**Product**
A six-axis robot arm for arc welding, bolted down, carrying its own wire feeder and wire spool. The control cabinet and welding source stand apart.

**Who needs it and why**
- A rental firm hires welding cells to small workshops for weeks at a time.
- Operators change often, units are moved by hoist, and collisions happen.

**Goals and targets**
- Volume: 300 a year.
- Payload: 6 kg including the torch, centre of gravity up to 100 mm ahead of the tool face and 100 mm off its axis.
- Reach: 1,982 mm from the base axis to the wrist centre.
- Base swing: at least 300°.
- Speed: 120°/s at base and shoulder, 225°/s at the other four axes.
- Repeatability: 0.1 mm.
- Mass: at most 250 kg with welding gear.

**Loads and duty**
- 180 N at the tool face, downward or sideways.
- A 300 N hand load, downward, on the feeder or the spool's support.
- Holds its pose when power fails.
- Hitting the end of travel on any axis may cost only parts that can be changed on site.

**Environment**
- Dust, spatter and hose water: IP65 for drives and electrics.
- The torch cable must not catch on work or fixtures.
- Welding current (350 A) stays out of the arm's frame.

**Must fit**
- Our pedestals: eight M12 threads, at (±96, ±123) and (±123, ±96) mm from the base axis.
- Tool face as on our other arms: spigot 62 h7 × 6 mm, bore 44 mm, eight M4 on a 56 mm circle, one 4 H7 pin hole on that circle, midway between two threads. Torch cable 16 mm thick.
- ISO 544 S300 spools: bore 50.5 to 53 mm, width 100 to 103 mm.
- 220 V supply.

## Design

**What two metres of reach ask of each joint**

The shoulder is worst off with the arm stretched out level. With estimated link masses and centres of gravity, (43 × 0.40 + 26 × 0.85 + 12 × 1.45 + 3 × 1.87 + 6 × 2.05) × 9.81 gives about 730 N m. The payload is only 121 N m of that; the arm mostly carries itself. The elbow sees about 180 N m by the same sum.

Weight puts no torque on the base axis, but 180 N sideways at 2.097 m is 377 N m. At the wrist, the payload's centre lies up to 237 mm from the J5 axis: 59 N × 0.237 m = 14 N m, about 16 with the wrist's own weight. J6 needs 59 N × 0.1 m = 5.9 N m.

**A plain serial arm, without balancer or link**

J2 stands 140 mm out from J1 and 420 mm up. The lower arm is 830 mm long. The forearm lies 220 mm above J3 and runs 988 mm to the wrist centre. Stretched out, 140 + 830 + √(220² + 988²) = 1,982 mm.

A spring balancer would relieve J2, but the chosen drive gives 1,060 N m against 730, so it would only add weight and a place to trap a hand. Driving J3 from the shoulder through a parallel link would take about 9.6 kg of motor and reducer off the elbow. That saves 9.6 × 9.81 × 0.83 = 78 N m which J2 can spare, and adds link bearings with their own play.

**Iron up to the elbow, aluminium beyond**

A kilogram in the middle of the forearm costs J2 14 N m; in the lower arm it costs about 4. So base, turret and lower arm are ductile iron, and elbow housing, forearm, wrist housing and their cast covers are A356. An aluminium lower arm of the same section would bend more than twice as far.

All are sand castings. At 300 a year, patterns and cores give closed hollow sections without dies for pieces this large, and without the long seams and distortion of welded boxes. The process asks for draft, cores that can be held, and ribs that feed thick bosses. Walls are 7 mm in the lower arm (4.5 under its flute), 6 mm in the elbow head and 4 mm in the covers' crowns. Bearing seats and joint faces are milled afterwards.

**Three heavy joints, one of them hollow**

J1 to J3 use two-stage cycloidal reducers with their own main bearings. On J2 and J3 the motor sits on the axis.

- J2: 12 N m × 111 = 1,332 N m, taken as 1,060 after losses; the reducer is rated 1,078.
- J3: 3.2 N m × 126 = 403 N m, taken as 320; the reducer is rated 412.

On J1 a motor on the axis would block the harness. It stands beside the axis and drives a hollow unit through a 32 to 108 gear pair. The whole ratio is 124, which gives 750 N m after losses, and 3,600 rpm allows 174°/s. Five cables rise through a tube of 52 mm bore.

**A torch cable through the forearm**

A cable slung outside would catch on the work. Instead it runs through J4, a strain-wave unit with a 50 mm bore, inside a sealed stainless tube, then between the fork's prongs and through a 36 mm liner in the flange. J4's motor therefore lies below and drives by belt. It gives 45 N m against 16 at most, with the wrist bent.

The J5 and J6 motors can't lie between the prongs: a body 96 mm long would fill most of the 116 mm gap in which the torch cable moves. They lie across the forearm, 310 and 390 mm behind the wrist axis, with a belt under each side cover. J5 gives 22 N m against 16, J6 13 against 5.9.

J6 turns a corner through bevel gears, then a 20 to 55 spur pair, then a 30 to 1 strain-wave unit. The order matters. The spur pair's 0.12 mm of play at 27.5 mm radius is 0.25°. After the reducer that would move a torch tip 55 mm off axis by 0.24 mm; ahead of it, by 0.008 mm. Moving J5 also turns J6 a little, which the controller corrects.

**Stops made to be hit**

J1's stop is an S355 dog that meets a rubber-clad iron lug at 171°. The drive's peak of 2,200 N m at 154 mm is 14.3 kN, which puts about 270 MPa into the dog. In a full-speed crash it is meant to bend before the castings suffer, and four M10 screws release it. J2 and J3 have bought buffers. J2's peak of 2,690 N m at 140 mm is 19.2 kN, or 39 MPa on a 25 mm rubber: that flattens it, and the cast ear behind takes the blow.

**Live wire on a moving arm**

The feeder stands on a 20 mm acetal block with blind threads from both sides, so no screw bridges it. Its channel bracket takes 300 N at the feeder's rear inlet: 300 × 0.174 = 52 N m over a section modulus of 0.81 cm³ is about 65 MPa. At the end of the 110 mm spool spindle the same hand makes 33 N m, or about 53 MPa across the upper screw holes of the 6.35 mm spool bracket. The worst of these is the tip of that bracket's wire guide: 300 N × 79 mm on a strip 30 mm wide is about 118 MPa, a third of what S355 bears.

The harness lies once round the inside of the base, so that about 0.8 m of cable shares J1's twist and a clamp keeps it off the connectors. A 25 mm conduit loops past J2 and J3. In the elbow, a tray holds the wrist leads in a flat coil that opens and closes with J4.

**Small pieces**

Plates, brackets and gaskets are laser cut, which needs no tool at this volume. Shafts, the large J4 pulley and the tool flange are turned. The lead tray is moulded in PA6 because spout, legs and clips are then one piece; 300 a year is few for a mould.

Motors, reducers, bearings, seals, belts, small pulleys and connectors are bought. Pilots centre the reducers, and on J1 to J4 diamond pins fix their angle without fighting the pilots.

**Building and servicing**

The turret goes on to the base with the J1 reducer already in it, then come the J1 motor, the J2 drive and the lower arm. Elbow and forearm are built on the bench; the forearm arrives with its wrist complete and joins the elbow with twelve M5 screws. Harness, covers and welding gear follow.

Three M12 threads on the turret take lifting eyes to DIN 580, which bear 240 kg each on slings at up to 45°. The folded pose that keeps the centre of gravity between them and the slings clear is still to be worked out. To change the J4 belt, the feeder with its bracket, torch cable, elbow cover and tray come off; the wrist leads unplug in the tray and stay in the forearm. Two cells in the base keep the encoders counting when the power is off.

**Check against the brief**

- Payload: met on the static torques above; J2 and J3 rest on estimated masses, and full acceleration is to be tested.
- Reach: met, 1,982 mm.
- Base swing: met, 340°.
- Speed: met, J1 172 and J2 135°/s; the slowest of the others is J3 at 259.
- Repeatability: to be tested. J1's gear pair alone can give 0.11 mm of lost motion at full reach when it reverses, so the controller is set to approach each seam from one side. If the test still shows more than 0.1 mm that way, the joint that causes it must be found and its play or give reduced before release.
- Mass: not yet certain. The design figure is 210 kg, but adding up the links gives an estimate of 228, without the parts that the model still lacks. So the first arm is to be weighed; above 250, the iron castings must be lightened.
- 180 N at the tool: the drives bear it. With the arm's own weight J2 sees about 960 N m, J3 310 and J5 23, against rated 1,060, 320 and 22; J5 can draw on its 66 N m peak for a short time. The offset elbow neck is the soft spot, with an estimated half millimetre of give sideways, to be tested.
- 300 N hand loads: met in plain bending, 118 MPa at most. The feeder's inlet lies 93 mm to one side of its bracket's screws, so the bracket's twist is to be tested.
- Holding without power: met. J2's brake holds 30 × 111 = 3,330 N m, and the tightest, J5, 35 against 16.
- End of travel: J1 and J3 have replaceable stops, with the full-speed crash to be tested. Open on J2, which needs larger buffers or a bolted steel stop that spares its castings. Missed on J4 to J6, which have only the controller's limits. Each needs a mechanical stop that can be replaced on site before release; J6's must be able to shift, as that axis turns 220° each way, more than a full circle. Still to be worked out are their places beside the cables, and how far each must yield to spare its reducer.
- IP65: missed on the bought wire feeder, which has no stated rating. Its electrics must be sealed to IP65 before release, which may add weight; how to close them and still cool the motor has to be worked out. The rest is to be tested: the forearm covers' screws lie up to 186 mm apart, the likeliest leak. The torch cable's channel is open by choice.
- Torch cable: to be tested. It runs inside the arm and between the prongs, but its slack may bow out of the fork at full wrist bend. The wire's liner behind the elbow still swings free. The fork needs a guide for the cable, and the liner a tether, both to be designed.
- Welding current: insulated at feeder and torch; to be tested.
- Pedestal, tool face and supply: met. Eight 13.5 mm holes match the pedestal's threads, and the motors take 220 V. The flange has a spigot of 61.97 to 62 mm, 6 mm long, a 44 mm bore, eight M4 on 56 mm and, midway between two, the 4 mm pin hole, to be reamed H7.
- Spool: met, on a 50.2 mm spindle. On a 103 mm wide one the brake's 80 mm stud stands 4.6 mm out of its lock nut. A 75 mm stud would end 0.4 mm inside the nut, which could then work loose and drop 6.7 kg from a moving arm.
- Volume: feasible with these processes, not costed.

The side covers may hold small casting voids, so the first ones are cut open. Bracket edges are deburred by hand before coating. The model still lacks a J2 stop that spares its castings, the mechanical stops on J4 to J6, the fork's cable guide, the liner's tether and the sealing of the feeder's electrics.

design.py (build123d, millimetres) builds the pieces and their assembly, and ends with product, the parts list, where each made piece names the folder of its shop programs. Its other words: bodies: what moves as one, the first standing still; joins: how the copies of a body hold; joints: a tree, each at 0 in the pose drawn; couples: gears, screws, belts and cables; springs: their two ends; cables: drawn only; order: each copy with the way it comes from, and how far; show: about six seconds of the product at work; stands: false if it is held, hung or bolted down; mounted: what a wall, door or bench holds; yearly: how many are made in a year; spec: the ratings, loads, sizes and flows of such a product; drives: what moves each axis; tools: tool points with their payload; tolerances: datums, sizes and fits that matter, by piece. Part 1 of 6:

FILE: design.py
"""A six-axis arc-welding arm, 6 kg, 1982 mm."""

import functools
import math
from typing import NamedTuple

from build123d import *


# ---------------------------------------------------------------- axes and pose
SHOULDER_X, SHOULDER_Z = 140, 420  # J2 from J1 and the floor
ARM_LENGTH = 830  # J2 to J3
ELBOW_OFFSET = 220  # J3 to J4
FOREARM_LENGTH = 988  # to the wrist centre
LEAN, PITCH, BEND = 22.5, 7.5, 85  # lower arm back from upright, forearm above level, flange down from straight

# Each link has its own frame: x along the link, y along the pitch axes.
GROUND = Location()
ARM = Pos(SHOULDER_X, 0, SHOULDER_Z) * Rot(0, -90 - LEAN, 0)
ELBOW = ARM * Pos(ARM_LENGTH, 0, 0) * Rot(0, 90 + LEAN - PITCH, 0)
FOREARM = ELBOW * Pos(0, 0, ELBOW_OFFSET)
WRIST = FOREARM * Pos(FOREARM_LENGTH, 0, 0) * Rot(0, BEND, 0)
X, Y, Z = Vector(1, 0, 0), Vector(0, 1, 0), Vector(0, 0, 1)
UP = (Align.CENTER, Align.CENTER, Align.MIN)

# ISO 4762 screws: pitch, clearance hole, head, key
METRIC = {3: (0.5, 3.4, 5.5, 2.5), 4: (0.7, 4.5, 7, 3), 5: (0.8, 5.5, 8.5, 4), 6: (1, 6.6, 10, 5), 8: (1.25, 9, 13, 6), 10: (1.5, 11, 16, 8), 12: (1.75, 13.5, 18, 10)}
PLAY, GRIP, SLIDE = 0.04, 0.01, 0.02  # taken off each spigot's diameter; the interference of a bearing's tight ring; the play of a dowel's loose end
GASKET, NIP = 1, 0.2  # thickness; the gap that lets a ring of screws clamp a bearing
SHEET_1, SHEET_2, SHEET_3, SHEET_5, SHEET_6, SHEET_16 = 1.52, 2.28, 3.04, 4.76, 6.35, 15.88  # stock gauges
BEND_2, BEND_3, BEND_6 = 2.5, 3.5, 11  # inside radii
CORD, FACE_CORD, FACE_GROOVE = 2, 1.5, (2, 1.1)  # of the O-rings on spigots and of those in faces; width and depth of the groove in a face


class Holes(NamedTuple):
    """Equal holes: their mouths, the way in, diameter and depth."""
    at: list
    way: Vector
    d: float
    depth: float
    pitch: float = 0  # of the thread, if they are tapped
    core: float = 0  # how far the tap drill goes on under the thread
    sink: tuple = None  # counterbore or spot face over the mouth: diameter, height
    lead: float = 0  # chamfer at the mouth


def clear(at, way, m, depth, sink=None):
    return Holes(list(at), way, METRIC[m][1], depth, sink=sink)


def tapped(at, way, m, depth, blind=True):
    return Holes(list(at), way, m, depth, METRIC[m][0], 2 * METRIC[m][0] * blind)


def seat(at, way, d, depth, lead=0.5):
    return Holes([Vector(at)], way, d, depth, lead=lead)


def port(at, way, passage):
    """M10 x 1 for a DIN 906 grease plug."""
    return Holes([Vector(p) for p in at], way, 10, 12, 1, passage - 12)


def under(holes, m, depth, gap=0, blind=True):
    """The threads that the screws in these clearance holes go into."""
    return tapped([p + holes.way * (holes.depth + gap) for p in holes.at], holes.way, m, depth, blind)


def dowel(at, way, d):
    """The reamed hole that holds a dowel, which stands out by its diameter."""
    return Holes([Vector(at)], way, d, d + 2, core=1.5)


def over(pin):
    """The hole that slides over this dowel."""
    return pin._replace(way=-pin.way, d=pin.d + SLIDE, depth=pin.d + 1, core=0)


def mark(at, way):
    """One of two drilled dots, which face each other across a joint at its zero."""
    return Holes([Vector(at)], way, 2, 1, core=0.5)


def facing(at, way, across=None):
    """A place whose z points along way."""
    way = Vector(way)
    return Location(Plane(origin=at, x_dir=across or (Y if abs(way.X) > 0.9 else X), z_dir=way))


def side_view(y):
    """Sketches here have the link's x and z."""
    return facing((0, y, 0), -Y)


def end_view(x):
    """Sketches here have the link's y and z."""
    return facing((x, 0, 0), X)


def spot(place, *point):
    return (place * Pos(*point)).position


def heading(place, way):
    return spot(place, *way) - place.position


def polar(r, angle):
    return r * math.cos(math.radians(angle)), r * math.sin(math.radians(angle))


def circle_of(place, pcd, count, start=0, z=0):
    return [spot(place, *polar(pcd / 2, start + 360 * k / count), z) for k in range(count)]


def grid(xs, ys):
    return [(x, y) for x in xs for y in ys]


def local(holes, place):
    """The same holes in the frame of a piece that stands at place."""
    back = place.inverse()
    return holes._replace(at=[spot(back, *p) for p in holes.at], way=heading(back, holes.way))


# ---------------------------------------------------------------- bought drives
class Servo(NamedTuple):
    """An AC servo motor with brake and absolute encoder. The flange lies on z = 0, the shaft points to +z, the plugs to +y."""
    name: str
    side: float
    pilot: float
    pilot_h: float
    pcd: float
    screw: int
    flange: float
    stator: float
    brake: float
    cap_d: float
    cap: float
    shaft: float
    shaft_l: float
    key: tuple  # DIN 6885 A: width, height, length, depth in the shaft; None for a flat
    grams: int
    end: int = 0  # the thread in the shaft's end


SERVO_180 = Servo("AC servo motor 180 mm, 220 V, 2.5 kW, 12 N m, 3000 rpm top, 24 V brake 30 N m, 23 bit absolute encoder, PTC thermal protector, IP65", 176, 114.3, 8, 200, 12, 18, 100, 34, 100, 42, 35, 55, (10, 8, 32, 5), 17000, 10)
SERVO_130 = Servo("AC servo motor 130 mm, 220 V, 2 kW, 7.7 N m, 3600 rpm top, 24 V brake 15 N m, 23 bit absolute encoder, PTC thermal protector, IP65", 130, 110, 7, 145, 8, 12, 130, 45, 100, 40, 22, 58, (6, 6, 25, 3.5), 10000)
SERVO_80 = Servo("AC servo motor 80 mm, 220 V, 1 kW, 3.2 N m, 6000 rpm top, 24 V brake 4 N m, 23 bit absolute encoder, PTC thermal protector, IP65", 80, 70, 6, 90, 6, 8, 75, 30, 70, 22, 19, 38, (6, 6, 20, 3.5), 3300, 6)
SERVO_60 = Servo("AC servo motor 60 mm, 220 V, 400 W, 1.27 N m, 6000 rpm top, 24 V brake 1.3 N m, 23 bit absolute encoder, PTC thermal protector, IP65", 60, 50, 3, 70, 4, 7, 70, 26, 36, 18, 14, 28, (5, 5, 20, 3), 1600)
SERVO_40 = Servo("AC servo motor 40 mm, 220 V, 100 W, 0.32 N m, 6000 rpm top, 24 V brake 0.35 N m, 23 bit absolute encoder, PTC thermal protector, IP65", 40, 30, 2.5, 46, 4, 5, 55, 25, 36, 16, 8, 25, None, 650)
FLAT = 0.5  # depth of the flat on an 8 mm shaft


class Cycloid(NamedTuple):
    """A two-stage cycloidal reducer with its main bearings. The case's flange seats on z = 0, the carrier looks to +z."""
    flange_d: float
    flange: float
    pcd: float
    count: int
    screw: int
    body: float
    behind: float
    ahead: float
    carrier: float
    spigot: float
    face: float
    out: list  # the carrier's threads: radius, angle
    out_screw: int
    motor: float  # the motor's flange behind the seat
    hub: float
    stem: float
    ratio: int
    grease: float  # radius of the grease way in the carrier
    pins: tuple  # the dowels of case and carrier


RV_110 = Cycloid(244, 20, 226, 12, 10, 208, 14, 70, 182, 160, 82, [(r, a + b) for a in (60, 180, 300) for r, b in ((62, -20), (62, 0), (62, 20), (42, 0))], 12, 52, 50, 30, 111, 60, (8, 10))
RV_42 = Cycloid(159, 15, 145, 16, 6, 130, 33, 24, 118, 100, 31, [(38, a + b) for a in (60, 180, 300) for b in (-26, 0, 26)], 8, 73, 32, 18, 126, 36, (6, 8))


def case_dowel(rv, place=GROUND):
    return dowel(spot(place, -rv.pcd / 2, 0, 0), heading(place, -Z), rv.pins[0])


def carrier_dowel(rv, place=GROUND):
    return dowel(spot(place, *polar(rv.out[0][0], 120), rv.face), heading(place, Z), rv.pins[1])


# J1: a hollow cycloidal reducer of the 100C class; its carrier stands on the base and its case turns
J1_CARRIER_D, J1_CARRIER_BORE, J1_CARRIER_Z, J1_CARRIER_PCD = 176, 62, 142, 142
J1_CASE_D, J1_CASE_Z, J1_CASE_PCD = 248, 148, 230
J1_SPIGOT, J1_RATIO = 190, 36.75
J1_MODULE, J1_WHEEL, J1_PINION, J1_GEAR_Z, J1_FACE = 1.5, 108, 32, 245, 13
J1_MOTOR_ANGLE, J1_MOTOR_Z, J1_PAD = 135, 302, 134
J1_MOTOR_XY = polar(J1_MODULE * (J1_WHEEL + J1_PINION) / 2, J1_MOTOR_ANGLE)
J1_MOTOR = facing((*J1_MOTOR_XY, J1_MOTOR_Z), -Z, (*polar(1, J1_MOTOR_ANGLE + 180), 0))
J1_BEARING, J1_BEARING_Z = (80, 100, 10), 261  # 6816
J1_SEAL, J1_SEAL_Z = (60, 80, 8), 273
TUBE_D, TUBE_BORE, TUBE_FLANGE, TUBE_FLANGE_H, TUBE_TOP = 60, 52, 76, 4, 286
HARNESS = [(-14, 7, 12), (-4, 17, 7), (2, -18, 12), (14, -10, 7), (10, 8, 15)]  # x, y and diameter of the cables in the tube

# ---------------------------------------------------------------- base
FOOT_HALF, FOOT_CORNER, FOOT_PAD, FOOT_TOP = 144, 103, 5, 22
FOOT_HOLE = (96, 123)  # eight holes for M12, in pairs at the corners
PEDESTAL_TOP, PEDESTAL_R, PEDESTAL_FLAT = 136, (141, 125), (126, 121)  # below, above
BASE_BOSS_D, BASE_TOP, BASE_CEILING = 206, 146, 118
BOX_BACK, BOX_CORNER, BOX_NECK, BOX_HALF, BOX_TOP = -258, -196, (-125, 62), 120, 162
BOX_BLEND, FOOT_BLEND = 4, 2.5
PANEL_SLOPE, PANEL_SIZE, PANEL_OPENING = 6.5, (222, 150), (192, 124)
PANEL = Pos(BOX_BACK, 0, FOOT_PAD) * Rot(0, PANEL_SLOPE, 0) * facing((0, 0, 79), -X, -Y)
PANEL_FACE = PANEL * Pos(0, 0, GASKET + SHEET_5)
PLUGS_AT, PLUG_CUTOUT, PLUG_SCREWS = [(77, -26), (-77, -26)], (35, 65), (32, 83)  # size 10B heavy-duty connectors
LID_SIZE, LID_WINDOW = (80, 122), (54, 110)
BOARD_SIZE, BOARD_T, STANDOFF = (48, 104), 1.6, 10
BOARD_HOLES, BOARD_PLUG, CELLS_X = grid((-19, 19), (-47, 47)), (16, 12), (-14, 4)
CELL_PEGS = Holes([Vector(x + 6 * side, 23.25 * side, 0) for x in CELLS_X for side in (-1, 1)], Z, 2.64, BOARD_T)  # of the two AA holders
HATCH_D, HATCH_OPENING, HATCH_Z = 212, 176, 14
STOP_X, ZERO_X = -160, 133
STOP_LUG, STOP_H, STOP_PAD = [(-140, 7, 3), (-178, 13, 3), (-178, -13, 3), (-140, -7, 3)], 20, 7  # the J1 stop: a cast lug in a rubber pad, which the dog meets at 171 degrees
STOP_WASHER, JAW_WASHER = (8.4, 24, 2), (6.4, 18, 1.6)  # ISO 7093
# The harness lies once round the drum, cable over cable, and two jaws clamp it on the box's front wall: 0.8 m share J1's twist, and none of it reaches the contacts
LOOP_LEVELS, LOOP_TWIST, LOOP_FALL = (89.5, 38, 75.5, 47, 60), -40, 22
LOOP_BACK, LOOP_R = -72, 88
BOX_FRONT, JAW_Y, JAW_W, JAW_Z, JAW_EAR, JAW_SQUEEZE = -142, -36, 14, (20, 110), (12, 133), 0.5
JAWS = end_view(BOX_FRONT - SHEET_16)

FLOOR_HOLES = clear([Vector(sx * a, sy * b, FOOT_TOP - 2) for a, b in (FOOT_HOLE, FOOT_HOLE[::-1]) for sx, sy in grid((-1, 1), (-1, 1))], -Z, 12, FOOT_TOP - 2, (22, 3))
J1_CARRIER_SEAT = seat((0, 0, BASE_TOP), -Z, J1_CARRIER_D, BASE_TOP - J1_CARRIER_Z)
TUBE_SEAT = seat((0, 0, J1_CARRIER_Z), -Z, TUBE_FLANGE, TUBE_FLANGE_H)
J1_CARRIER_BOLTS = clear(circle_of(GROUND, J1_CARRIER_PCD, 9, 20, BASE_CEILING + 2), Z, 12, J1_CARRIER_Z - BASE_CEILING - 2, (22, 3))
HATCH_SEAT = seat((0, 0, FOOT_PAD), Z, HATCH_D, HATCH_Z - FOOT_PAD, 0)
HATCH_BOLTS = clear(circle_of(GROUND, 194, 6, 30, HATCH_Z - GASKET - SHEET_2), Z, 5, SHEET_2)
HATCH_THREADS = under(HATCH_BOLTS, 5, 10, GASKET)
PANEL_BOLTS = clear([spot(PANEL_FACE, x, y, 0) for x, y in grid((-104, 104), (-68, 0, 68)) + grid((0,), (-68, 68))], heading(PANEL, -Z), 5, SHEET_5)
PANEL_THREADS = under(PANEL_BOLTS, 5, 10, GASKET)
PLUG_BOLTS = clear([spot(PANEL_FACE, x + u * PLUG_SCREWS[0], y + v * PLUG_SCREWS[1], GASKET + 5) for x, y in PLUGS_AT for u, v in grid((-0.5, 0.5), (-0.5, 0.5))], PANEL_BOLTS.way, 4, 5)
LID = PANEL_FACE * Pos(0, 0, GASKET)
LID_BOLTS = clear([spot(LID, x, y, SHEET_2) for x, y in grid((-34, 34), (-40, 40))], PANEL_BOLTS.way, 4, SHEET_2)
STANDOFF_BOLTS = clear([spot(LID, x, y, SHEET_2) for x, y in BOARD_HOLES], PANEL_BOLTS.way, 3, SHEET_2)
BOARD = LID * Pos(0, 0, -GASKET - STANDOFF) * Rot(0, 180, 0)
BOARD_BOLTS = clear([spot(BOARD, x, y, BOARD_T) for x, y in BOARD_HOLES], -PANEL_BOLTS.way, 3, BOARD_T)
EARTH, EARTH_BOSS, EARTH_GRIP = PANEL * Pos(-46, 54, -96), 14, (0.8, 0.5)  # the base's own earth point; terminal and washer
EARTH_BOLT = clear([spot(EARTH, 0, 0, sum(EARTH_GRIP))], PANEL_BOLTS.way, 5, sum(EARTH_GRIP))
EARTH_THREAD = under(EARTH_BOLT, 5, 9)
JAW_BOLTS = clear([Vector(BOX_FRONT - SHEET_16 / 2, JAW_Y - JAW_W, z) for z in (27, 103)], Y, 5, JAW_W)
HARNESS_BOLTS = clear([Vector(BOX_FRONT - SHEET_16, y, 123) for y in (-18, 2)], X, 6, SHEET_16)  # a driver reaches them through the battery's window
HARNESS_THREADS, HARNESS_HEADS = under(HARNESS_BOLTS, 6, 11), HARNESS_BOLTS._replace(at=[at - X * JAW_WASHER[2] for at in HARNESS_BOLTS.at])
J1_STOP_BOLT = clear([Vector(STOP_X, 0, BOX_TOP + STOP_H + STOP_WASHER[2])], -Z, 8, STOP_WASHER[2])
J1_STOP_THREAD = under(J1_STOP_BOLT, 8, 17)
J1_CARRIER_DOWEL = dowel((*polar(J1_CARRIER_PCD / 2, 120), J1_CARRIER_Z), -Z, 10)
J1_MARK = mark((J1_CASE_D / 2, 0, 158), -X)
ZERO_BOLTS = clear([Vector(ZERO_X + SHEET_3, y, 139) for y in (-7, 7)], -X, 4, SHEET_3)
ZERO_THREADS = under(ZERO_BOLTS, 4, 8, blind=False)
BASE_PORT = port([(ZERO_X, 0, 125)], -X, 84)
BASE_DRAIN = Holes([Vector(54, 0, J1_CARRIER_Z)], -Z, 6, 17)

# ---------------------------------------------------------------- turret
TURRET_Z, DECK_Z, DOME_Z, DOME_D, TURRET_SIDE, TURRET_FRONT = 212, 246, 272, 240, -130, 140
DECK = [(TURRET_FRONT, TURRET_SIDE, 10), (TURRET_FRONT, 66, 10), (60, 124, 60), (-20, 150, 20), (-132, 150, 20), (-132, -74, 30), (-76, TURRET_SIDE, 30)]
RING_D, RING_FACE, RING_BACK, SHROUD_BACK, SHROUD_BORE = 260, -104, -32, 15, 238
J2_SEAT = facing((SHOULDER_X, RING_FACE + RV_110.flange, SHOULDER_Z), -Y)
J2_MOTOR = J2_SEAT * Pos(0, 0, -RV_110.motor)
NOSE_X, DOG_X, DOG_TIP, DOG_Z, RACK_Y = 272, 146, 165, 241, 164
HOLDER_X, HOLDER_Y, HOLDER_Z, HOLDER_W, HOLDER_FOOT, HOLDER_H, HOLDER_EYE = -68, -84, 274, 60, 28, 84, 52

J1_CASE_BOLTS = clear(circle_of(GROUND, J1_CASE_PCD, 16, 11.25, J1_CASE_Z), Z, 10, TURRET_Z - J1_CASE_Z)
J1_CASE_THREADS = under(J1_CASE_BOLTS, 10, 19)
J1_CASE_SEAT = seat((0, 0, TURRET_Z), Z, J1_SPIGOT, 11, 1)
J1_BEARING_SEAT = seat((0, 0, J1_BEARING_Z), Z, J1_BEARING[1], J1_BEARING[2])  # H7: the outer ring slides in
J1_SEAL_SEAT = seat((0, 0, J1_SEAL_Z - 1), Z, J1_SEAL[1], J1_SEAL[2] + 1)
ENTRY_SEAT = seat((0, 0, J1_SEAL_Z + J1_SEAL[2]), Z, 72, J1_MOTOR_Z - J1_SEAL_Z - J1_SEAL[2], 0)
J1_MOTOR_SEAT = seat(J1_MOTOR.position, -Z, SERVO_130.pilot, 9, 1)
J2_FLANGE_SEAT = seat((SHOULDER_X, RING_FACE, SHOULDER_Z), Y, RV_110.flange_d + 2, RV_110.flange)
J2_BODY_SEAT = seat(J2_SEAT.position, Y, RV_110.body, RV_110.behind + 2, 1)
J2_MOTOR_SEAT = seat(J2_MOTOR.position, -Y, SERVO_180.pilot, 21, 1)
J2_CASE_BOLTS = clear(circle_of(J2_SEAT, RV_110.pcd, RV_110.count, 15, RV_110.flange), Y, RV_110.screw, RV_110.flange)
J2_CASE_THREADS = under(J2_CASE_BOLTS, RV_110.screw, 23)
J1_CASE_DOWEL, J2_CASE_DOWEL = dowel((J1_CASE_PCD / 2, 0, TURRET_Z), Z, 8), case_dowel(RV_110, J2_SEAT)
RING_PAD_Z, LIFT_BOSS, LIFT_Z, LIFT_AT = 553, 34, 276, [(-108, -52), (15, 122)]
LIFT_THREADS = [tapped([Vector(SHOULDER_X, -54, RING_PAD_Z)], -Z, 12, 22), tapped([Vector(x, y, LIFT_Z) for x, y in LIFT_AT], -Z, 12, 22)]  # for three DIN 580 eyebolts
GAUGE_R, GAUGE_BLOCK = 137, 16  # an 8 mm pin through the block on the ring finds the upright arm
J2_GAUGE = Holes([Vector(SHOULDER_X, RING_FACE, SHOULDER_Z + GAUGE_R)], Y, 8, GAUGE_BLOCK)
# the J2 stops, 3 degrees outside the range: each ear's face, from +x toward +z, and the way that the ear lies from it
EARS, EAR_RADII, EAR_ANGLE, EAR_Y = [(-66.5, -1), (199.5, 1)], (124.5, 153), 11, (-132, -96, -60)
J2_BUFFER, J2_BUFFER_R, J2_BUFFER_Y, J2_BUFFER_STUD = (25, 15), 140, -120, (6, 12)
J2_BUFFER_THREADS = [tapped([Vector(SHOULDER_X, J2_BUFFER_Y, SHOULDER_Z) + X.rotate(Axis.Y, -face) * J2_BUFFER_R], X.rotate(Axis.Y, -face - 90 * side), J2_BUFFER_STUD[0], J2_BUFFER_STUD[1] + 2) for face, side in EARS]


def motor_bolts(place, servo):
    return clear(circle_of(place, servo.pcd, 4, 45, -servo.flange), heading(place, Z), servo.screw, servo.flange)


def gear_bolt(place, servo):
    """It draws a reducer's input gear on to the end of the motor's shaft."""
    return clear([spot(place, 0, 0, servo.shaft_l + 2 * servo.end)], heading(place, -Z), servo.end, 2 * servo.end, (METRIC[servo.end][2] + 1, 60))


J1_MOTOR_BOLTS, J2_MOTOR_BOLTS = motor_bolts(J1_MOTOR, SERVO_130), motor_bolts(J2_MOTOR, SERVO_180)
J1_MOTOR_THREADS, J2_MOTOR_THREADS = under(J1_MOTOR_BOLTS, 8, 16), under(J2_MOTOR_BOLTS, 12, 20)
TURRET_PORTS = port([(x, TURRET_SIDE, 229) for x in (-48, 48)], Y, 66)
# J1 is filled from the base until grease leaves the outlet under the motor's flange, over the gears; a slanted vent lets the air out from above the centre gear's bearing
J1_OUTLET = port([spot(J1_MOTOR, 0, J1_PAD / 2, 15)], heading(J1_MOTOR, -Y), 22)
J1_VENT = Holes([spot(J1_MOTOR, 45, 0, 15)], heading(J1_MOTOR, (X + Z).normalized()), 4, 24)
J2_PORT = port([(NOSE_X, -61, SHOULDER_Z)], -X, 52)
DOG_BOLTS = clear([Vector(DOG_X + SHEET_16, y, DOG_Z) for y in (-33, -15, 15, 33)], -X, 10, SHEET_16)
DOG_THREADS = under(DOG_BOLTS, 10, 17)
HOLDER_BOLTS = clear([Vector(HOLDER_X + x, HOLDER_Y - 19, HOLDER_Z + SHEET_3) for x in (-16, 16)], -Z, 6, SHEET_3)
HOLDER_THREADS = under(HOLDER_BOLTS, 6, 11)
RACK_BOLTS = clear([Vector(x, RACK_Y + SHEET_6, z) for x, z in grid((-112, -42), (228, 268))], -Y, 8, SHEET_6)
RACK_THREADS = under(RACK_BOLTS, 8, 16)
GLAND_D, GLAND_FLANGE, GLAND_PCD, GLAND_BORE, GLAND_SPIGOT, CONDUIT_D = 52, 6, 43, 26, 30, 25
LOW_GLAND = facing((HOLDER_X, HOLDER_Y - SHEET_3, HOLDER_Z + HOLDER_EYE), -Y)
LOW_GLAND_BOLTS = clear(circle_of(LOW_GLAND, GLAND_PCD, 3, 90, GLAND_FLANGE), Y, 4, GLAND_FLANGE)

# the wire spool on the far side of the turret: ISO 544 S300, with a bore of 50.5 to 53 and a width of 100 to 103
SPOOL_X, SPOOL_Z, SPOOL_D, SPOOL_W, SPOOL_BORE, SPINDLE_COLLAR = -112, 388, 300, 100, 50.5, 14
GUIDE_X, GUIDE_Z, GUIDE_W, GUIDE_L, GUIDE_EYE = -232, 563, 30, 82, 42
GUIDE_HOLE = Holes([Vector(GUIDE_X + GUIDE_W / 2, RACK_Y + GUIDE_EYE, GUIDE_Z)], -Z, 12.5, SHEET_6)
SPINDLE = facing((SPOOL_X, RACK_Y + SHEET_6, SPOOL_Z), Y)
SPINDLE_BOLTS = clear(circle_of(SPINDLE, 30, 3, 90, -SHEET_6), Y, 8, SHEET_6)
# a spring presses the keyed retainer and its felt on the spool with 31 N, which the nut sets: about 1 N m of drag at any width
SPINDLE_D, SPINDLE_L, RETAINER_D, RETAINER_T, RETAINER_HUB, DRAG_D, DRAG_T = 50.2, 110, 80, 8, 5, 72, 3
SPRING_WIRE, SPRING_D, SPRING_COILS, SPRING_FREE, SPRING_L = 1.4, 15, 6, 36, 24
RETAINER_Z, STUD_L, KEY_D, KEY_L, KEY_R = SPINDLE_COLLAR + SPOOL_W + DRAG_T, 80, 6, 24, 16
STUD_THREAD = tapped([spot(SPINDLE, 0, 0, SPINDLE_L)], -Y, 10, 20)
KEY_HOLE = Holes([spot(SPINDLE, KEY_R, 0, SPINDLE_L)], -Y, KEY_D, 10, core=1.5)
RETAINER_HOLES = [Holes([Vector(x, 0, RETAINER_T)], -Z, d + 0.5, RETAINER_T + RETAINER_HUB) for x, d in ((0, STUD_THREAD.d), (KEY_R, KEY_D))]

# ---------------------------------------------------------------- lower arm
ARM_INSIDE, ARM_PARTING, ARM_WALL = -162, -176, 7
# along the arm: outer face, its half width, the half width over all
ARM_ROWS = [(0, -242, 80, 95), (80, -249, 73, 95), (165, -257, 63, 91), (280, -257, 53, 79), (400, -250, 45, 68), (560, -239, 41, 61), (700, -231, 44, 64), (775, -229, 50, 71), (ARM_LENGTH, -228, 56, 76)]
ARM_FLUTE = (285, 712, 23, 2.5)  # from, to, half width, depth
LOW_POCKET, LOW_FLOOR = (74, 130, 55, 36), -190  # radius, length, half width and corner at its end
TOP_POCKET, TOP_FLOOR = (49, 96, 32, 12), -186
HUB_COVER_Y, HUB_CAP_D, HUB_CAP_H = -218, 45, 9
HUB_COVER_END, TONGUE_W, TONGUE_L, TONGUE_ANGLE = 36, 60, 14, 45  # the cover's edge is turned in, away from the conduit
J3_SEAT = facing((0, -135, 0), -Y)  # in the elbow's frame
J2_CARRIER = facing((0, 0, 0), -Y)
J3_CARRIER = facing((ARM_LENGTH, 0, 0), -Y, -X)
CARRIER_Y = J2_SEAT.position.Y - RV_110.face
RELIEF_Y = ARM_INSIDE - 0.5  # a relief round each seat, milled with it, keeps the carrier's shoulder 1 mm off the arm
J2_RELIEF, J3_RELIEF = (seat((x, ARM_INSIDE, 0), -Y, rv.carrier + 4, ARM_INSIDE - RELIEF_Y, 0) for x, rv in ((0, RV_110), (ARM_LENGTH, RV_42)))
J2_CARRIER_SEAT = seat((0, RELIEF_Y, 0), -Y, RV_110.spigot, RELIEF_Y - CARRIER_Y)
J3_CARRIER_SEAT = seat((ARM_LENGTH, RELIEF_Y, 0), -Y, RV_42.spigot, RELIEF_Y - CARRIER_Y)
J2_CARRIER_BOLTS = clear([spot(J2_CARRIER, *polar(*p), -LOW_FLOOR) for p in RV_110.out], Y, RV_110.out_screw, CARRIER_Y - LOW_FLOOR)
J3_CARRIER_BOLTS = clear([spot(J3_CARRIER, *polar(*p), -TOP_FLOOR) for p in RV_42.out], Y, RV_42.out_screw, CARRIER_Y - TOP_FLOOR)
ARM_PORTS = [port([(RV_110.grease, LOW_FLOOR, 0)], Y, CARRIER_Y - LOW_FLOOR), port([(ARM_LENGTH - RV_42.grease, TOP_FLOOR, 0)], Y, CARRIER_Y - TOP_FLOOR)]
HUB_BOLT = clear([Vector(ARM_LENGTH, HUB_COVER_Y - SHEET_2 - 2, 0)], Y, 6, SHEET_2 + 2)
HUB_THREAD = under(HUB_BOLT, 6, 14)
ARM_SERVICE = [tapped([Vector(x, -259, z) for x, z in grid((195, 257), (-31, 31))], Y, 6, 10, False), tapped([Vector(162, -258, 0), Vector(718, -232, 0)], Y, 8, 11, False)]
ARM_SCOOPS = [(47, -96, -204), (768, -72, -196)]
ARM_NOTCH = (58, 96, -170, 4)  # in the front edge: from, to, as far as y, depth
# the lugs that meet the buffers, 3 to 4 degrees outside the ranges: centre, radii, angles, top
LUGS = [(ARM_LENGTH, (94, 116), (-147, -160), -141), (ARM_LENGTH, (86, 116), (160, 128.6), -141), (0, (126, 154), (8, 20), -107)]
LUG_RIB = ((124, 152), -187)  # inside, behind the J2 lug
# a rubber-lined clamp inside each hub gives the conduit's two loops their own lengths; both are screwed from the flat side
CLAMP_AXIS, CLAMP_W, CLAMP_BAND, CLAMP_LINER = 28, 20, 1.25, 3.25
LOW_CLAMP, TOP_CLAMP = facing((145, LUG_RIB[1], 9), -Y), facing((692, ARM_INSIDE - ARM_WALL, 6), -Y)
LOW_CLAMP_BOLT, TOP_CLAMP_BOLT = (clear([Vector(at.X, ARM_INSIDE, at.Z)], -Y, 6, ARM_INSIDE - at.Y) for at in (LOW_CLAMP.position, TOP_CLAMP.position))
J2_CARRIER_DOWEL, J3_CARRIER_DOWEL = carrier_dowel(RV_110, J2_CARRIER * Pos(0, 0, -J2_SEAT.position.Y)), carrier_dowel(RV_42, J3_CARRIER * Pos(0, 0, -J3_SEAT.position.Y))
ARM_GAUGE, ARM_MARK = dowel((GAUGE_R, ARM_INSIDE, 0), -Y, J2_GAUGE.d), mark((ARM_LENGTH + ARM_ROWS[-1][3], ARM_PARTING + 3, 0), -X)

# ---------------------------------------------------------------- elbow
HEAD_BACK, HEAD_FRONT, HEAD_HALF, HEAD_FLAT, ELBOW_WALL = 140, 286, 80, 36, 6
J3_BOSS_D, J3_MOTOR = 166, J3_SEAT * Pos(0, 0, -RV_42.motor)
J3_FACE, J3_BACK = J3_SEAT.position.Y, J3_MOTOR.position.Y
PLATFORM_Z, FEEDER_PAD_Z, BUFFER_AT, GLAND_AT = 88, 112, (85, 68), Vector(172, -82, 106)
# the corners (x, y, z) of the faceted neck and chin
NECK = [(-16, -128, 88), (84, -128, 88), (88, -128, 10), (60, -128, -56), (22, -128, -76), (-16, -128, -66), (170, -72, 88), (170, -72, 28), (205, -68, 60), (205, -68, 40), (42, -70, -60), (24, -70, -78),
        (170, -63, 88), (205, -63, 60), (205, -63, 40), (170, -63, 28), (42, -63, -60), (24, -63, -78), (-16, -63, -66), (-16, -63, 88)]
NECK_POCKET = [(92, -55, 49), (136, -55, 49), (136, -55, 28), (92, -55, -2), (92, -112, 49), (92, -112, 22), (136, -83, 49), (136, -83, 38)]
# a closed box behind the neck's wall carries the chin; its core is drawn toward the J3 motor
NECK_BOX = [(66, -68, -42), (66, -6, -42), (66, -68, 56), (66, -4, 56), (152, -68, 18), (152, -6, 18), (152, -68, 56), (152, 34, 56), (152, 30, 42)]
BOX_ROOM = [(58, -62, -38), (58, -13, -38), (58, -62, 49), (58, -14, 49), (142, -62, 20), (142, -12, 20), (142, -62, 49), (142, 20, 49), (142, 18, 42)]
CHIN = [(143, -72, 21), (143, 8, 21), (143, 48, 52), (143, 66, 140), (143, 78, 186), (143, -78, 186), (215, 46, 64), (215, 60, 150), (215, -77, 178), (250, 38, 66), (250, 38, 150),
        (283, -62, 55), (283, 2, 55), (283, 6, 68), (283, 6, 160), (283, -62, 160)]
CHIN_FLOOR, CHIN_POCKET = 70, (224, -30, 96, 52)  # the pocket that opens below: middle and size
CHIN_ROOM = [(149, -66, CHIN_FLOOR), (149, 43, CHIN_FLOOR), (149, 59, 141), (149, 70, 186), (149, -71, 186), (213, 39, CHIN_FLOOR), (213, 53, 150), (213, -70, 176), (246, 32, CHIN_FLOOR + 2), (246, 33, 150),
             (277, -56, CHIN_FLOOR), (277, 1, CHIN_FLOOR + 2), (277, 3, 150), (277, -56, 150)]
SHELF = [(172, 29, 0), (42, -61, 10), (24, -78, 10), (0, -80, 0), (0, -70, 0), (19, -69, 6), (35, -53, 6), (144, 23, 0), (144, 40, 0), (172, 40, 0)]
ELBOW_COVER = [(-HEAD_FLAT, 299, 14), (-79, 256, 14), (-79, 184, 14), (-62, 140, 30), (-62, 60, 32), (44, 60, 14), (62, 140, 30), (79, 184, 14), (79, 256, 14), (HEAD_FLAT, 299, 14)]
ELBOW_COVER_H, ELBOW_COVER_GRIP, ELBOW_COVER_SCREWS = 32, 14.5, [(-33, 293), (33, 293), (-73, 252), (73, 252), (-73, 186), (73, 186), (-56, 130), (56, 140), (-30, 66), (30, 66)]
ELBOW_LID = facing((HEAD_BACK - GASKET, 0, 0), -X, -Y)
COVER_WALL, COVER_SKIRT, COVER_GRIP = 4, 10, 11
TUBE_SEAL, TUBE_SEAL_BOSS = (28.58, 38.1, 6.35), (0, ELBOW_OFFSET, 50, 7)  # on the guide tube; its boss on the cover: middle, diameter and height
TUBE_SEAL_SEAT = seat((0, ELBOW_OFFSET, ELBOW_COVER_H + TUBE_SEAL_BOSS[3]), -Z, TUBE_SEAL[1], TUBE_SEAL[2])
TUBE_HOLE = Holes([TUBE_SEAL_SEAT.at[0] - Z * TUBE_SEAL[2]], -Z, 32, COVER_WALL + TUBE_SEAL_BOSS[3] - TUBE_SEAL[2])
J3_ENTRY_YZ, J3_LEADS = (-33, 95), [(-2, -4.5, 9), (-3, 4.5, 6)]  # the J3 motor's power and encoder leads leave the cover here: y, z and diameter
J3_ENTRY_HOLE = Holes([Vector(-J3_ENTRY_YZ[0], J3_ENTRY_YZ[1], ELBOW_COVER_H)], -Z, 24, COVER_WALL)
SPLITTER_SEAT = seat(GLAND_AT, Y, 32, 18)
BUFFER_D, BUFFER_H, BUFFER_FLOOR = 26, 15, 5

J3_BODY_SEAT = seat(J3_SEAT.position, Y, RV_42.body, RV_42.behind + 2, 1)
J3_MOTOR_SEAT = seat(J3_MOTOR.position, -Y, SERVO_80.pilot, 30, 1)
J3_CASE_BOLTS = clear(circle_of(J3_SEAT, RV_42.pcd, RV_42.count, 11.25, RV_42.flange), Y, RV_42.screw, RV_42.flange)
J3_CASE_THREADS = under(J3_CASE_BOLTS, RV_42.screw, 17)
J3_MOTOR_BOLTS = motor_bolts(J3_MOTOR, SERVO_80)
J3_MOTOR_THREADS = under(J3_MOTOR_BOLTS, 6, 14)
J3_DRAIN = port([(0, J3_BACK, -46)], -Y, 28.5)
J3_STOP_BOLT = clear([Vector(BUFFER_AT[0], J3_FACE - BUFFER_FLOOR, BUFFER_AT[1])], Y, 10, BUFFER_FLOOR)
J3_STOP_THREAD = under(J3_STOP_BOLT, 10, 18)
TOP_GLAND = facing(GLAND_AT, -Y)
TOP_GLAND_BOLTS = clear(circle_of(TOP_GLAND, GLAND_PCD, 3, 90, GLAND_FLANGE), Y, 4, GLAND_FLANGE)
TOP_GLAND_THREADS = under(TOP_GLAND_BOLTS, 4, 8)
ACCESS_Y, ACCESS_AT, ACCESS_D, ACCESS_PAD = -80, (243, 152), 20, [(221, 131, 4), (285, 131, 4), (285, 177, 4), (221, 177, 4)]
ACCESS_DEPTH = 22  # its core ends in the motor's room, short of the wall round the J4 mouth
ACCESS_BOLTS = clear([Vector(x, ACCESS_Y - GASKET - SHEET_2, z) for x, z in ((227, 169), (227, 138), (277, 166))], Y, 4, SHEET_2)
ACCESS_THREADS = under(ACCESS_BOLTS, 4, 8.5, GASKET)
ELBOW_COVER_BOLTS = clear([Vector(HEAD_BACK - GASKET - ELBOW_COVER_GRIP, y, z) for y, z in ELBOW_COVER_SCREWS], X, 4, ELBOW_COVER_GRIP, (8, ELBOW_COVER_H))
ELBOW_COVER_THREADS = under(ELBOW_COVER_BOLTS, 4, 11, GASKET)
TOP_PAD_Z = 308
TOP_PAD_THREADS = tapped([Vector(x, y, TOP_PAD_Z) for x, y in grid((200, 228), (-18, 18))], -Z, 6, 9)
J3_CASE_DOWEL, ELBOW_MARK = case_dowel(RV_42, J3_SEAT), mark((HEAD_FRONT - 7, HEAD_HALF, ELBOW_OFFSET), -Y)

# J4: a hollow strain wave unit, size 32; its body is screwed to the elbow and its flange to the forearm
J4_X, J4_BODY, J4_BODY_PCD, J4_FLANGE_D, J4_FLANGE, J4_FLANGE_PCD, J4_LENGTH, J4_RATIO = 205, 115, 100, 142, 12, 132, 53, 50
J4_BORE, J4_INPUT_D, J4_INPUT, J4_INPUT_PCD, J4_WALL_X, J4_WALL_BORE = 50, 68, 8, 59, 193, 80
# The torch cable has a tube of its own, sealed at both ends; the wrist's two leads lie beside it in the liner, leave through a notch in its hub, and are tied to the tube there
GUIDE_TUBE_D, GUIDE_TUBE_WALL, GUIDE_TUBE_X = 28.575, 1.6, (97, 512)
LINER_D, LINER_BORE, LINER_FLANGE, LINER_FLANGE_H, LINER_L, LINER_HUB, LINER_HUB_Z = 48, 44, 78, 4, 112, 56, (-2, 14)
LEAD_D, LEAD_R, LEAD_ANGLE, LEAD_SPREAD, LEAD_SLOT, TUBE_TIE_X = 7, 18, 215, 14, 8, 282
LEAD_ANGLES, LINER_SCREW_ANGLE = (LEAD_ANGLE - LEAD_SPREAD, LEAD_ANGLE + LEAD_SPREAD), 70
J4 = facing((J4_X, 0, ELBOW_OFFSET), X)
J4_SEAT = seat((J4_X + 4, 0, ELBOW_OFFSET), -X, J4_BODY, 4)
J4_MOUTH = seat((HEAD_FRONT, 0, ELBOW_OFFSET), -X, 151, 50, 1.5)
J4_BODY_RING, J4_FLANGE_RING = 108, 118  # bores of the O-rings in the unit's two faces, on the wet side of the body's screws and the dry side of the flange's
J4_BODY_BOLTS = clear(circle_of(J4, J4_BODY_PCD, 12, 15, -10), X, 5, 10, (10, 3))
J4_FLANGE_BOLTS = clear(circle_of(facing((J4_X, 0, 0), X), J4_FLANGE_PCD, 12, 15, J4_LENGTH - J4_FLANGE), X, 5, J4_FLANGE)  # in the forearm's frame
J4_FLANGE_THREADS = under(J4_FLANGE_BOLTS, 5, 15)
LINER_BOLTS = clear(circle_of(facing((J4_X, 0, 0), X), 68, 4, 25, J4_LENGTH + LINER_FLANGE_H), -X, 3, LINER_FLANGE_H)
LINER_SCREW = tapped([Vector(*polar(LINER_HUB / 2, LINER_SCREW_ANGLE), 9)], -Vector(polar(1, LINER_SCREW_ANGLE)), 5, (LINER_HUB - GUIDE_TUBE_D) / 2 + 0.3, False)
J4_BODY_DOWEL, J4_FLANGE_DOWEL = dowel(spot(J4, J4_BODY_PCD / 2, 0, 0), -X, 5), dowel((J4_X + J4_LENGTH, J4_FLANGE_PCD / 2, 0), X, 5)


class Belt(NamedTuple):
    """An endless HTD belt, 9 wide, round a small and a large pulley."""
    pitch: int
    teeth: int
    small: int
    large: int

    @property
    def centres(self):
        spare = self.pitch * (self.teeth - (self.small + self.large) / 2)
        return (spare + math.sqrt(spare ** 2 - 2 * (self.pitch * (self.large - self.small) / math.pi) ** 2)) / 4


BELT_W, PULLEY_W, PULLEY_RIM, PULLEY_HUB = 9, 12.5, 1.2, 6
HTD = {3: (0.38, 0.8, 1.15, 1.0), 5: (0.57, 1.1, 2.05, 1.59)}  # land inside and back outside the pitch line, tooth height, groove radius
J4_BELT, J5_BELT, J6_BELT = Belt(5, 86, 26, 52), Belt(3, 234, 24, 30), Belt(3, 290, 30, 30)
J4_BELT_X, J4_MOTOR_X, J4_SLANT = 139.5, 156, 5
J4_MOTOR_YZ = Vector(0, ELBOW_OFFSET) + Vector(polar(J4_BELT.centres, -90 - J4_SLANT))
J4_MOTOR = facing((J4_MOTOR_X, J4_MOTOR_YZ.X, J4_MOTOR_YZ.Y), -X, -Z)
J4_MOTOR_BOLTS = motor_bolts(J4_MOTOR, SERVO_60)
J4_PLATE_SCREWS, J4_BOSS_D, J4_FOOT_RIB = [(-34, 148), (25, 148), (29, 104)], 15, 12
J4_PLATE_BOLTS = clear([Vector(J4_MOTOR_X - SHEET_5, y, z) for y, z in J4_PLATE_SCREWS], X, 5, SHEET_5)
J4_PLATE_THREADS = under(J4_PLATE_BOLTS, 5, 13)
J4_PULLEY_FACE, J4_PULLEY_WEB, J4_PULLEY_HUB, J4_PULLEY_SEAT = 12, 10, 74, 3
J4_PULLEY = facing((J4_BELT_X - J4_PULLEY_FACE / 2, 0, ELBOW_OFFSET), X) * Rot(0, 0, 90 - J4_SLANT)
J4_PULLEY_L = J4_X - J4_INPUT - J4_PULLEY.position.X
J4_PULLEY_BOLTS = clear(circle_of(J4_PULLEY, J4_INPUT_PCD, 6, 0, J4_PULLEY_L - J4_PULLEY_WEB), X, 4, J4_PULLEY_WEB)

# A tray on three legs parts the wrist's leads from the belt drive, and its spout reaches over the liner. In it they lie in a flat coil of one and a half turns,
# which opens and closes with J4; a tie holds the coil's outer end, and the two plugs lie in clips behind the tie
TRAY_X, TRAY_T, TRAY_D, TRAY_RIM, TRAY_GATE = 124.5, 2, 132, 9, (-70, -8)
SPOUT_BORE, SPOUT_BELL, SPOUT_END = 58, 6.5, 152
TRAY_TONGUE, TRAY_POST, SHIELD_R, SHIELD_Z = [(-26.5, 170, 0), (-26.5, 84, 4), (36, 84, 6), (46, 140, 20), (60, 170, 8), (57, 188, 0)], (29, 126, 8), 16.5, (106, 130)
LEG_D, LEG_PCD, LEG_ANGLES, LEG_FOOT, LEG_BOSS_X, LEG_BOSS_D = 12, 116, (60, 180, 330), 3, 184, 13
TRAY = end_view(TRAY_X)
TRAY_BOLTS = clear([Vector(LEG_BOSS_X - LEG_FOOT, y, ELBOW_OFFSET + z) for y, z in (polar(LEG_PCD / 2, a) for a in LEG_ANGLES)], X, 4, LEG_FOOT)
TRAY_THREADS = under(TRAY_BOLTS, 4, 10.5)
LEAD_PLUG, CLIP_L, CLIP_ALONG, CLIP_T, CLIP_BARB, CLIP_PLAY = (10, 18, 30), 10, 6, 1.2, 0.5, 0.1
LEAD_X, LEAD_PITCH, COIL_RADII, COIL_EXIT, COIL_CORNERS = TRAY_X - LEAD_PLUG[0] / 2, 7.5, (29, 56), -15, 10
COIL_END = facing(spot(J4, *polar(COIL_RADII[1], COIL_EXIT), LEAD_X - J4_X), heading(J4, polar(1, COIL_EXIT - 90)), heading(J4, polar(1, COIL_EXIT)))  # its z runs on along the leads, its x outward
TRAY_TIE, TIE_BRIDGE = COIL_END * Pos(0, 0, 36) * Rot(0, 180, 0), LEAD_PITCH + LEAD_D
# each lead's lane across the tray, from the near wall to the coil's end
CORRIDOR_Y = -47.5
CROSSINGS = [(Vector(LEAD_X, CORRIDOR_Y, z), spot(COIL_END, side * LEAD_PITCH / 2, 0, run)) for z, side, run in ((117.8, -1, 70), (110, 1, 108))]
LEAD_PLUGS = [facing((low + high) / 2, high - low, X) for low, high in CROSSINGS]

# the wire feeder stands on an insulating block on a channel behind the head
BRACKET_X, BRACKET_Y, BRACKET_FLANGE, BRACKET_SKIRT = (-172, 92), (-127, 12), (-85, 92), 22
BLOCK_X, BLOCK_Y, BLOCK_T, BRACKET_TAIL_Y = (-170, -8), (-68, 0), 20, -72
BRACKET_TOP = FEEDER_PAD_Z + SHEET_3
FEEDER_Z = BRACKET_TOP + BLOCK_T
FEEDER_X, FEEDER_AXIS_Z, FEEDER_FOOT = -89, 207, 8
BRACKET_BOLTS = clear([Vector(x, y, BRACKET_TOP) for x, y in grid((18, 68), (-106, -80))], -Z, 6, SHEET_3)
BRACKET_THREADS = under(BRACKET_BOLTS, 6, 15)
BLOCK_BOLTS = clear([Vector(x, y, FEEDER_PAD_Z) for x, y in grid((-130, -64), (-58, -14))], Z, 6, SHEET_3)
FEEDER_BOLTS = clear([Vector(x, y, FEEDER_Z + FEEDER_FOOT) for x, y in grid((-160, -18), (-56, -28))], -Z, 6, FEEDER_FOOT)

# ---------------------------------------------------------------- forearm
ROOT_X, ROOT_SPIGOT, ROOT_PAD_Z = J4_X + J4_LENGTH, 148, -67
# along the forearm: half width, top, bottom, fullness
TUBE_ROWS = [(288, 79, 79, -79, 2), (296, 76, 74, -78, 2.1), (312, 68, 61, -72, 2.4), (345, 62, 53, -66, 2.9), (430, 63, 56, -60, 3.8), (515, 69, 59, -55, 4.6), (552, 69, 59, -54, 4.6)]
TUBE_ROOM = [(225, 55, 55, -55, 2), (290, 55, 55, -55, 2), (318, 55, 49, -58, 2.4), (348, 55, 46, -58, 2.9), (430, 56, 49, -53, 3.6), (480, 59, 51, -50, 4.2), (510, 61, 52, -48, 4.6), (520, 57, 52, -48, 4.6), (560, 57, 52, -48, 4.6)]
FORK = [(514, 42, 18), (572, 78, 30), (664, 75, 200), (820, 56, 300), (1036, 50, 38), (1036, -54, 38), (960, -52, 120), (850, -34, 300), (690, -40, 300), (585, -60, 100), (530, -58, 20)]
COVER_CREASE, CREASE_FALL = [(500, 4, 0), (690, -17, 200), (872, 0, 150), (990, -52, 0)], 10  # below this line the side covers' crown falls away by so many degrees
FORK_HALF, FORK_GAP, FORK_X, FORK_WALL, SLOT_X, COVER_H = 72, 58, 783, 6, 575, 24
# a wall parts the closed motor room from the torch cable's open channel: its x and z; the guide tube passes it in a grommet
PARTITION = [(496, -70, 0), (496, 29, 6), (530, 29, 10), (568, 6, 10), (FORK_X, 6, 0), (FORK_X, 1, 0), (566, 1, 10), (528, 24, 10), (502, 24, 0), (502, -70, 0)]
GROMMET_HOLE = Holes([Vector(PARTITION[-1][0], 0, 0)], -X, 38, PARTITION[-1][0] - PARTITION[0][0])
COVER_SCREWS = [(526, 38), (677, 66), (834, 49), (1019, 34), (1019, -38), (836, -28), (682, -35), (558, -52)]
NEAR_PAD, FAR_PAD = -65.5, 65.5
NEAR_COVER, FAR_COVER = facing((0, -FORK_HALF - GASKET, 0), -Y), facing((0, FORK_HALF + GASKET, 0), Y)
NEAR_COVER_BOLTS, FAR_COVER_BOLTS = [clear([Vector(x, s * (FORK_HALF + GASKET + COVER_GRIP), z) for x, z in COVER_SCREWS], Y * -s, 4, COVER_GRIP, (8, COVER_H)) for s in (-1, 1)]
NEAR_COVER_THREADS, FAR_COVER_THREADS = under(NEAR_COVER_BOLTS, 4, 9.5, GASKET), under(FAR_COVER_BOLTS, 4, 9.5, GASKET)
ROOT_SEAT = seat((ROOT_X - 3, 0, 0), X, J4_FLANGE_D, 3)
MOUTH_RING, MOUTH_GROOVE_D, MOUTH_GROOVE_X, MOUTH_GROOVE_W = (139.07, 5.33), 141.6, 280, 6  # an AS568-357 X-ring in the root, greased, shuts the elbow's mouth
ROOT_COVER_AT, ROOT_COVER_SIZE, ROOT_OPENING = 366, (56, 38), 22
ROOT_COVER_BOLTS = clear([Vector(ROOT_COVER_AT + x, y, ROOT_PAD_Z - GASKET - SHEET_2) for x, y in grid((-20, 20), (-12, 12))], Z, 5, SHEET_2)
ROOT_COVER_THREADS = under(ROOT_COVER_BOLTS, 5, 17, GASKET, False)
FOREARM_MARKS = [mark((TUBE_ROWS[0][0] + 2, TUBE_ROWS[0][1], 0), -Y), mark((FOREARM_LENGTH, -65, 51.5), -Z)]

# the two wrist motors lie across the hump, each with one belt to the J5 axis
J5_SLANT, J6_SLANT, NEAR_BELT_Y, FAR_BELT_Y = 5.4, 4.4, -81.25, 81


def behind_wrist(distance, slant):
    run, rise = polar(distance, slant)
    return FOREARM_LENGTH - run, rise


J5_MOTOR_AT, J6_MOTOR_AT = behind_wrist(J5_BELT.centres, J5_SLANT), behind_wrist(J6_BELT.centres, J6_SLANT)
J5_MOTOR, J6_MOTOR = facing((J5_MOTOR_AT[0], FAR_PAD, J5_MOTOR_AT[1]), Y), facing((J6_MOTOR_AT[0], NEAR_PAD, J6_MOTOR_AT[1]), -Y)
J5_MOTOR_BOLTS, J6_MOTOR_BOLTS = motor_bolts(J5_MOTOR, SERVO_40), motor_bolts(J6_MOTOR, SERVO_40)
PLATE_SIZE, PLATE_SCREWS, MOTOR_WINDOW, TENSION = (82, 50), [(-32, -17), (-32, 17), (32, 17)], (48, 44), 2
J5_PLATE_BOLTS = clear([Vector(J5_MOTOR_AT[0] + x, FAR_PAD + SHEET_5, J5_MOTOR_AT[1] + z) for x, z in PLATE_SCREWS], -Y, 4, SHEET_5)
J6_PLATE_BOLTS = clear([Vector(J6_MOTOR_AT[0] + x, NEAR_PAD - SHEET_5, J6_MOTOR_AT[1] + z) for x, z in PLATE_SCREWS], Y, 4, SHEET_5)
J5_PLATE_THREADS, J6_PLATE_THREADS = (under(bolts, 4, FAR_PAD - FORK_GAP, blind=False) for bolts in (J5_PLATE_BOLTS, J6_PLATE_BOLTS))
SMALL_BEARING, FORK_BEARING = (8, 22, 7), (50, 65, 7)  # 608, 6810
FORK_SEAL, CROSS_SEAL, LINER_SEAL, FLANGE_SEAL = (50, 58, 4), (8, 16, 5), (40, 47, 4), (70, 80, 5)

# J5: a strain wave gearhead, size 20, on the inside of the far prong
J5_Y, J5_CASE_D, J5_CASE, J5_PILOT, J5_OUTPUT_D, J5_LENGTH, J5_RATIO = 57, 93, 20, 56, 56, 23, 80
J5_CASE_PCD, J5_RING = 74, 82  # the O-ring in the case's face lies outside its screws
J5 = facing((FOREARM_LENGTH, J5_Y, 0), -Y)
J5_SEAT = seat((FOREARM_LENGTH, FAR_PAD, 0), -Y, J5_PILOT, FAR_PAD - J5_Y)
J5_CASE_BOLTS = clear(circle_of(J5, J5_CASE_PCD, 6, 30, J5_Y - FAR_PAD), -Y, 4, FAR_PAD - J5_Y)
FORK_BOSS_Y, FORK_FLOAT = -70, 0.5  # the bearing's outer ring floats this much each way
FORK_BEARING_SEAT = seat((FOREARM_LENGTH, FORK_BOSS_Y, 0), Y, FORK_BEARING[1], FORK_BEARING[2] + 2 * FORK_FLOAT)
FORK_SEAL_SEAT = seat((FOREARM_LENGTH, -FORK_GAP - FORK_SEAL[2], 0), Y, FORK_SEAL[1], FORK_SEAL[2])

# ---------------------------------------------------------------- wrist
BLOCK_BACK, BLOCK_FACE, BLOCK_HALF = 54, 86, 55
NEAR_CHEEK, NEAR_DRUM, FAR_CHEEK, FAR_DRUM = (-56, -21), 46, (24, J5_Y - J5_LENGTH), 27
# J6: a mitre pair and a spur pair turn the input of a hollow strain wave unit, size 25, which divides their play by its ratio
J6_MODULE, J6_WHEEL, J6_PINION, J6_GEAR_X, J6_FACE, BACKLASH = 1, 55, 20, 61, 8, 0.06
BEVEL_TEETH, BEVEL_FACE, BEVEL_BORE, BEVEL_HUB = 18, 4, 6, 12
J6_RATIO, J6_PILOT, J6_PILOT_X, J6_OUTPUT_X, J6_INPUT_D, J6_BORE = 30, 88, 70, 88, 46, 41
J6_CASE_D, J6_CASE_X, J6_STEP_D, J6_END = 110, 102, 91, 106
COUNTER_Y = -J6_MODULE * (J6_WHEEL + J6_PINION) / 2
COUNTER_X, COUNTER_SPACER = 22, 21  # the upper bearing, and the sleeve between the two
COUNTER_SHOULDER = COUNTER_X + 2 * SMALL_BEARING[2] + COUNTER_SPACER
CROSS_BORE, CAP_T = 35, 5
TRUNNION_HEAD_D, TRUNNION_END, TRUNNION_PILOT = 56, -74, 3
TRUNNION = facing((0, NEAR_CHEEK[0], 0), -Y)
TRUNNION_BOLTS = clear(circle_of(TRUNNION, 43, 4, 45, 15), Y, 3, 15, (6, 3))
TRUNNION_THREADS = under(TRUNNION_BOLTS, 3, 11.5)
CROSS_SEAT = seat(TRUNNION.position, Y, CROSS_BORE, NEAR_CHEEK[1] - NEAR_CHEEK[0])
J5_OUTPUT_BOLTS = clear(circle_of(facing((0, FAR_CHEEK[0], 0), -Y), 25, 8), Y, 5, FAR_CHEEK[1] - FAR_CHEEK[0])
# a dowel that slides into the cheek and the J5 output centres the wrist; a steel disc under the screws' heads shuts it in
SPOT_FACE = Holes([Vector(0, FAR_CHEEK[0] - 2, 0)], Y, CROSS_BORE - 1, 2 + SHEET_1)
KEEPER, KEEPER_D = side_view(FAR_CHEEK[0] + SHEET_1), SPOT_FACE.d - 0.4
J5_DOWEL = Holes([Vector(0, FAR_CHEEK[1], 0)], -Y, 10, FAR_CHEEK[1] - FAR_CHEEK[0], lead=0.3)
PINION_ROOM = seat((BLOCK_FACE, COUNTER_Y, 0), -X, 23.5, BLOCK_FACE - COUNTER_SHOULDER - 0.5, 0)
COUNTER_SEAT = seat((COUNTER_SHOULDER + 0.5, COUNTER_Y, 0), -X, SMALL_BEARING[1], COUNTER_SHOULDER + 0.5 - COUNTER_X)  # H7: the outer rings slide in
BEVEL_ROOM = seat((COUNTER_X, COUNTER_Y, 0), -X, 20.5, COUNTER_X - 2, 0)
SPACER_THREAD = tapped([Vector(COUNTER_X + SMALL_BEARING[2] + COUNTER_SPACER / 2, COUNTER_Y, 19)], -Z, 5, 9, False)._replace(sink=(6, 36))
J6_SEAT = seat((BLOCK_FACE, 0, 0), -X, J6_PILOT, BLOCK_FACE - J6_PILOT_X + 0.5)
GEAR_ROOM = seat((J6_PILOT_X - 0.5, 0, 0), -X, 62, J6_PILOT_X - J6_GEAR_X + 0.5, 0)
LINER_SEAL_SEAT = seat((J6_GEAR_X - 1, 0, 0), -X, LINER_SEAL[1], LINER_SEAL[2])
LINER_HOLE = seat((J6_GEAR_X - 1 - LINER_SEAL[2], 0, 0), -X, LINER_SEAL[0] + 2, J6_GEAR_X - 1 - LINER_SEAL[2] - BLOCK_BACK, 0)
WRIST_PORTS = [tapped([at], way, 6, 8)._replace(core=passage - 8) for at, way, passage in ((Vector(J6_GEAR_X + J6_FACE / 2, BLOCK_HALF, 0), -Y, 25), (Vector(-NEAR_DRUM, COUNTER_Y, 0), X, 30))]  # grease in and out
WRIST_MARK = mark((0, -42, NEAR_DRUM), -Z)
J6 = facing((0, 0, 0), X)
J6_CASE_BOLTS = clear(circle_of(J6, 100, 8, 22.5, J6_CASE_X), -X, 4, J6_CASE_X - BLOCK_FACE)
J6_CASE_THREADS = under(J6_CASE_BOLTS, 4, 10.5)
FLANGE_X, FLANGE_SPIGOT, FLANGE_SPIGOT_H, FLANGE_BORE, FLANGE_PCD, FLANGE_PILOT, FLANGE_SCREW_R = 115, 62, 6, 44, 56, 2, 26.5
SPIGOT_BAND = 0.03  # of h7
SPIGOT_D = FLANGE_SPIGOT - SPIGOT_BAND / 2
FLANGE_BOLTS = clear([spot(J6, *polar(FLANGE_SCREW_R, 22.5 + 45 * k), FLANGE_X - 3.5) for k in (0, 2, 3, 4, 6, 7)], -X, 3, FLANGE_X - 3.5 - J6_END, (6, 3.5))
FLANGE_PIN = Holes([spot(J6, *polar(FLANGE_PCD / 2, 67.5), FLANGE_X)], -X, 4, FLANGE_X - J6_END)
FLANGE_DOWEL = dowel(spot(J6, *polar(FLANGE_SCREW_R, 247.5), J6_END), X, 3)
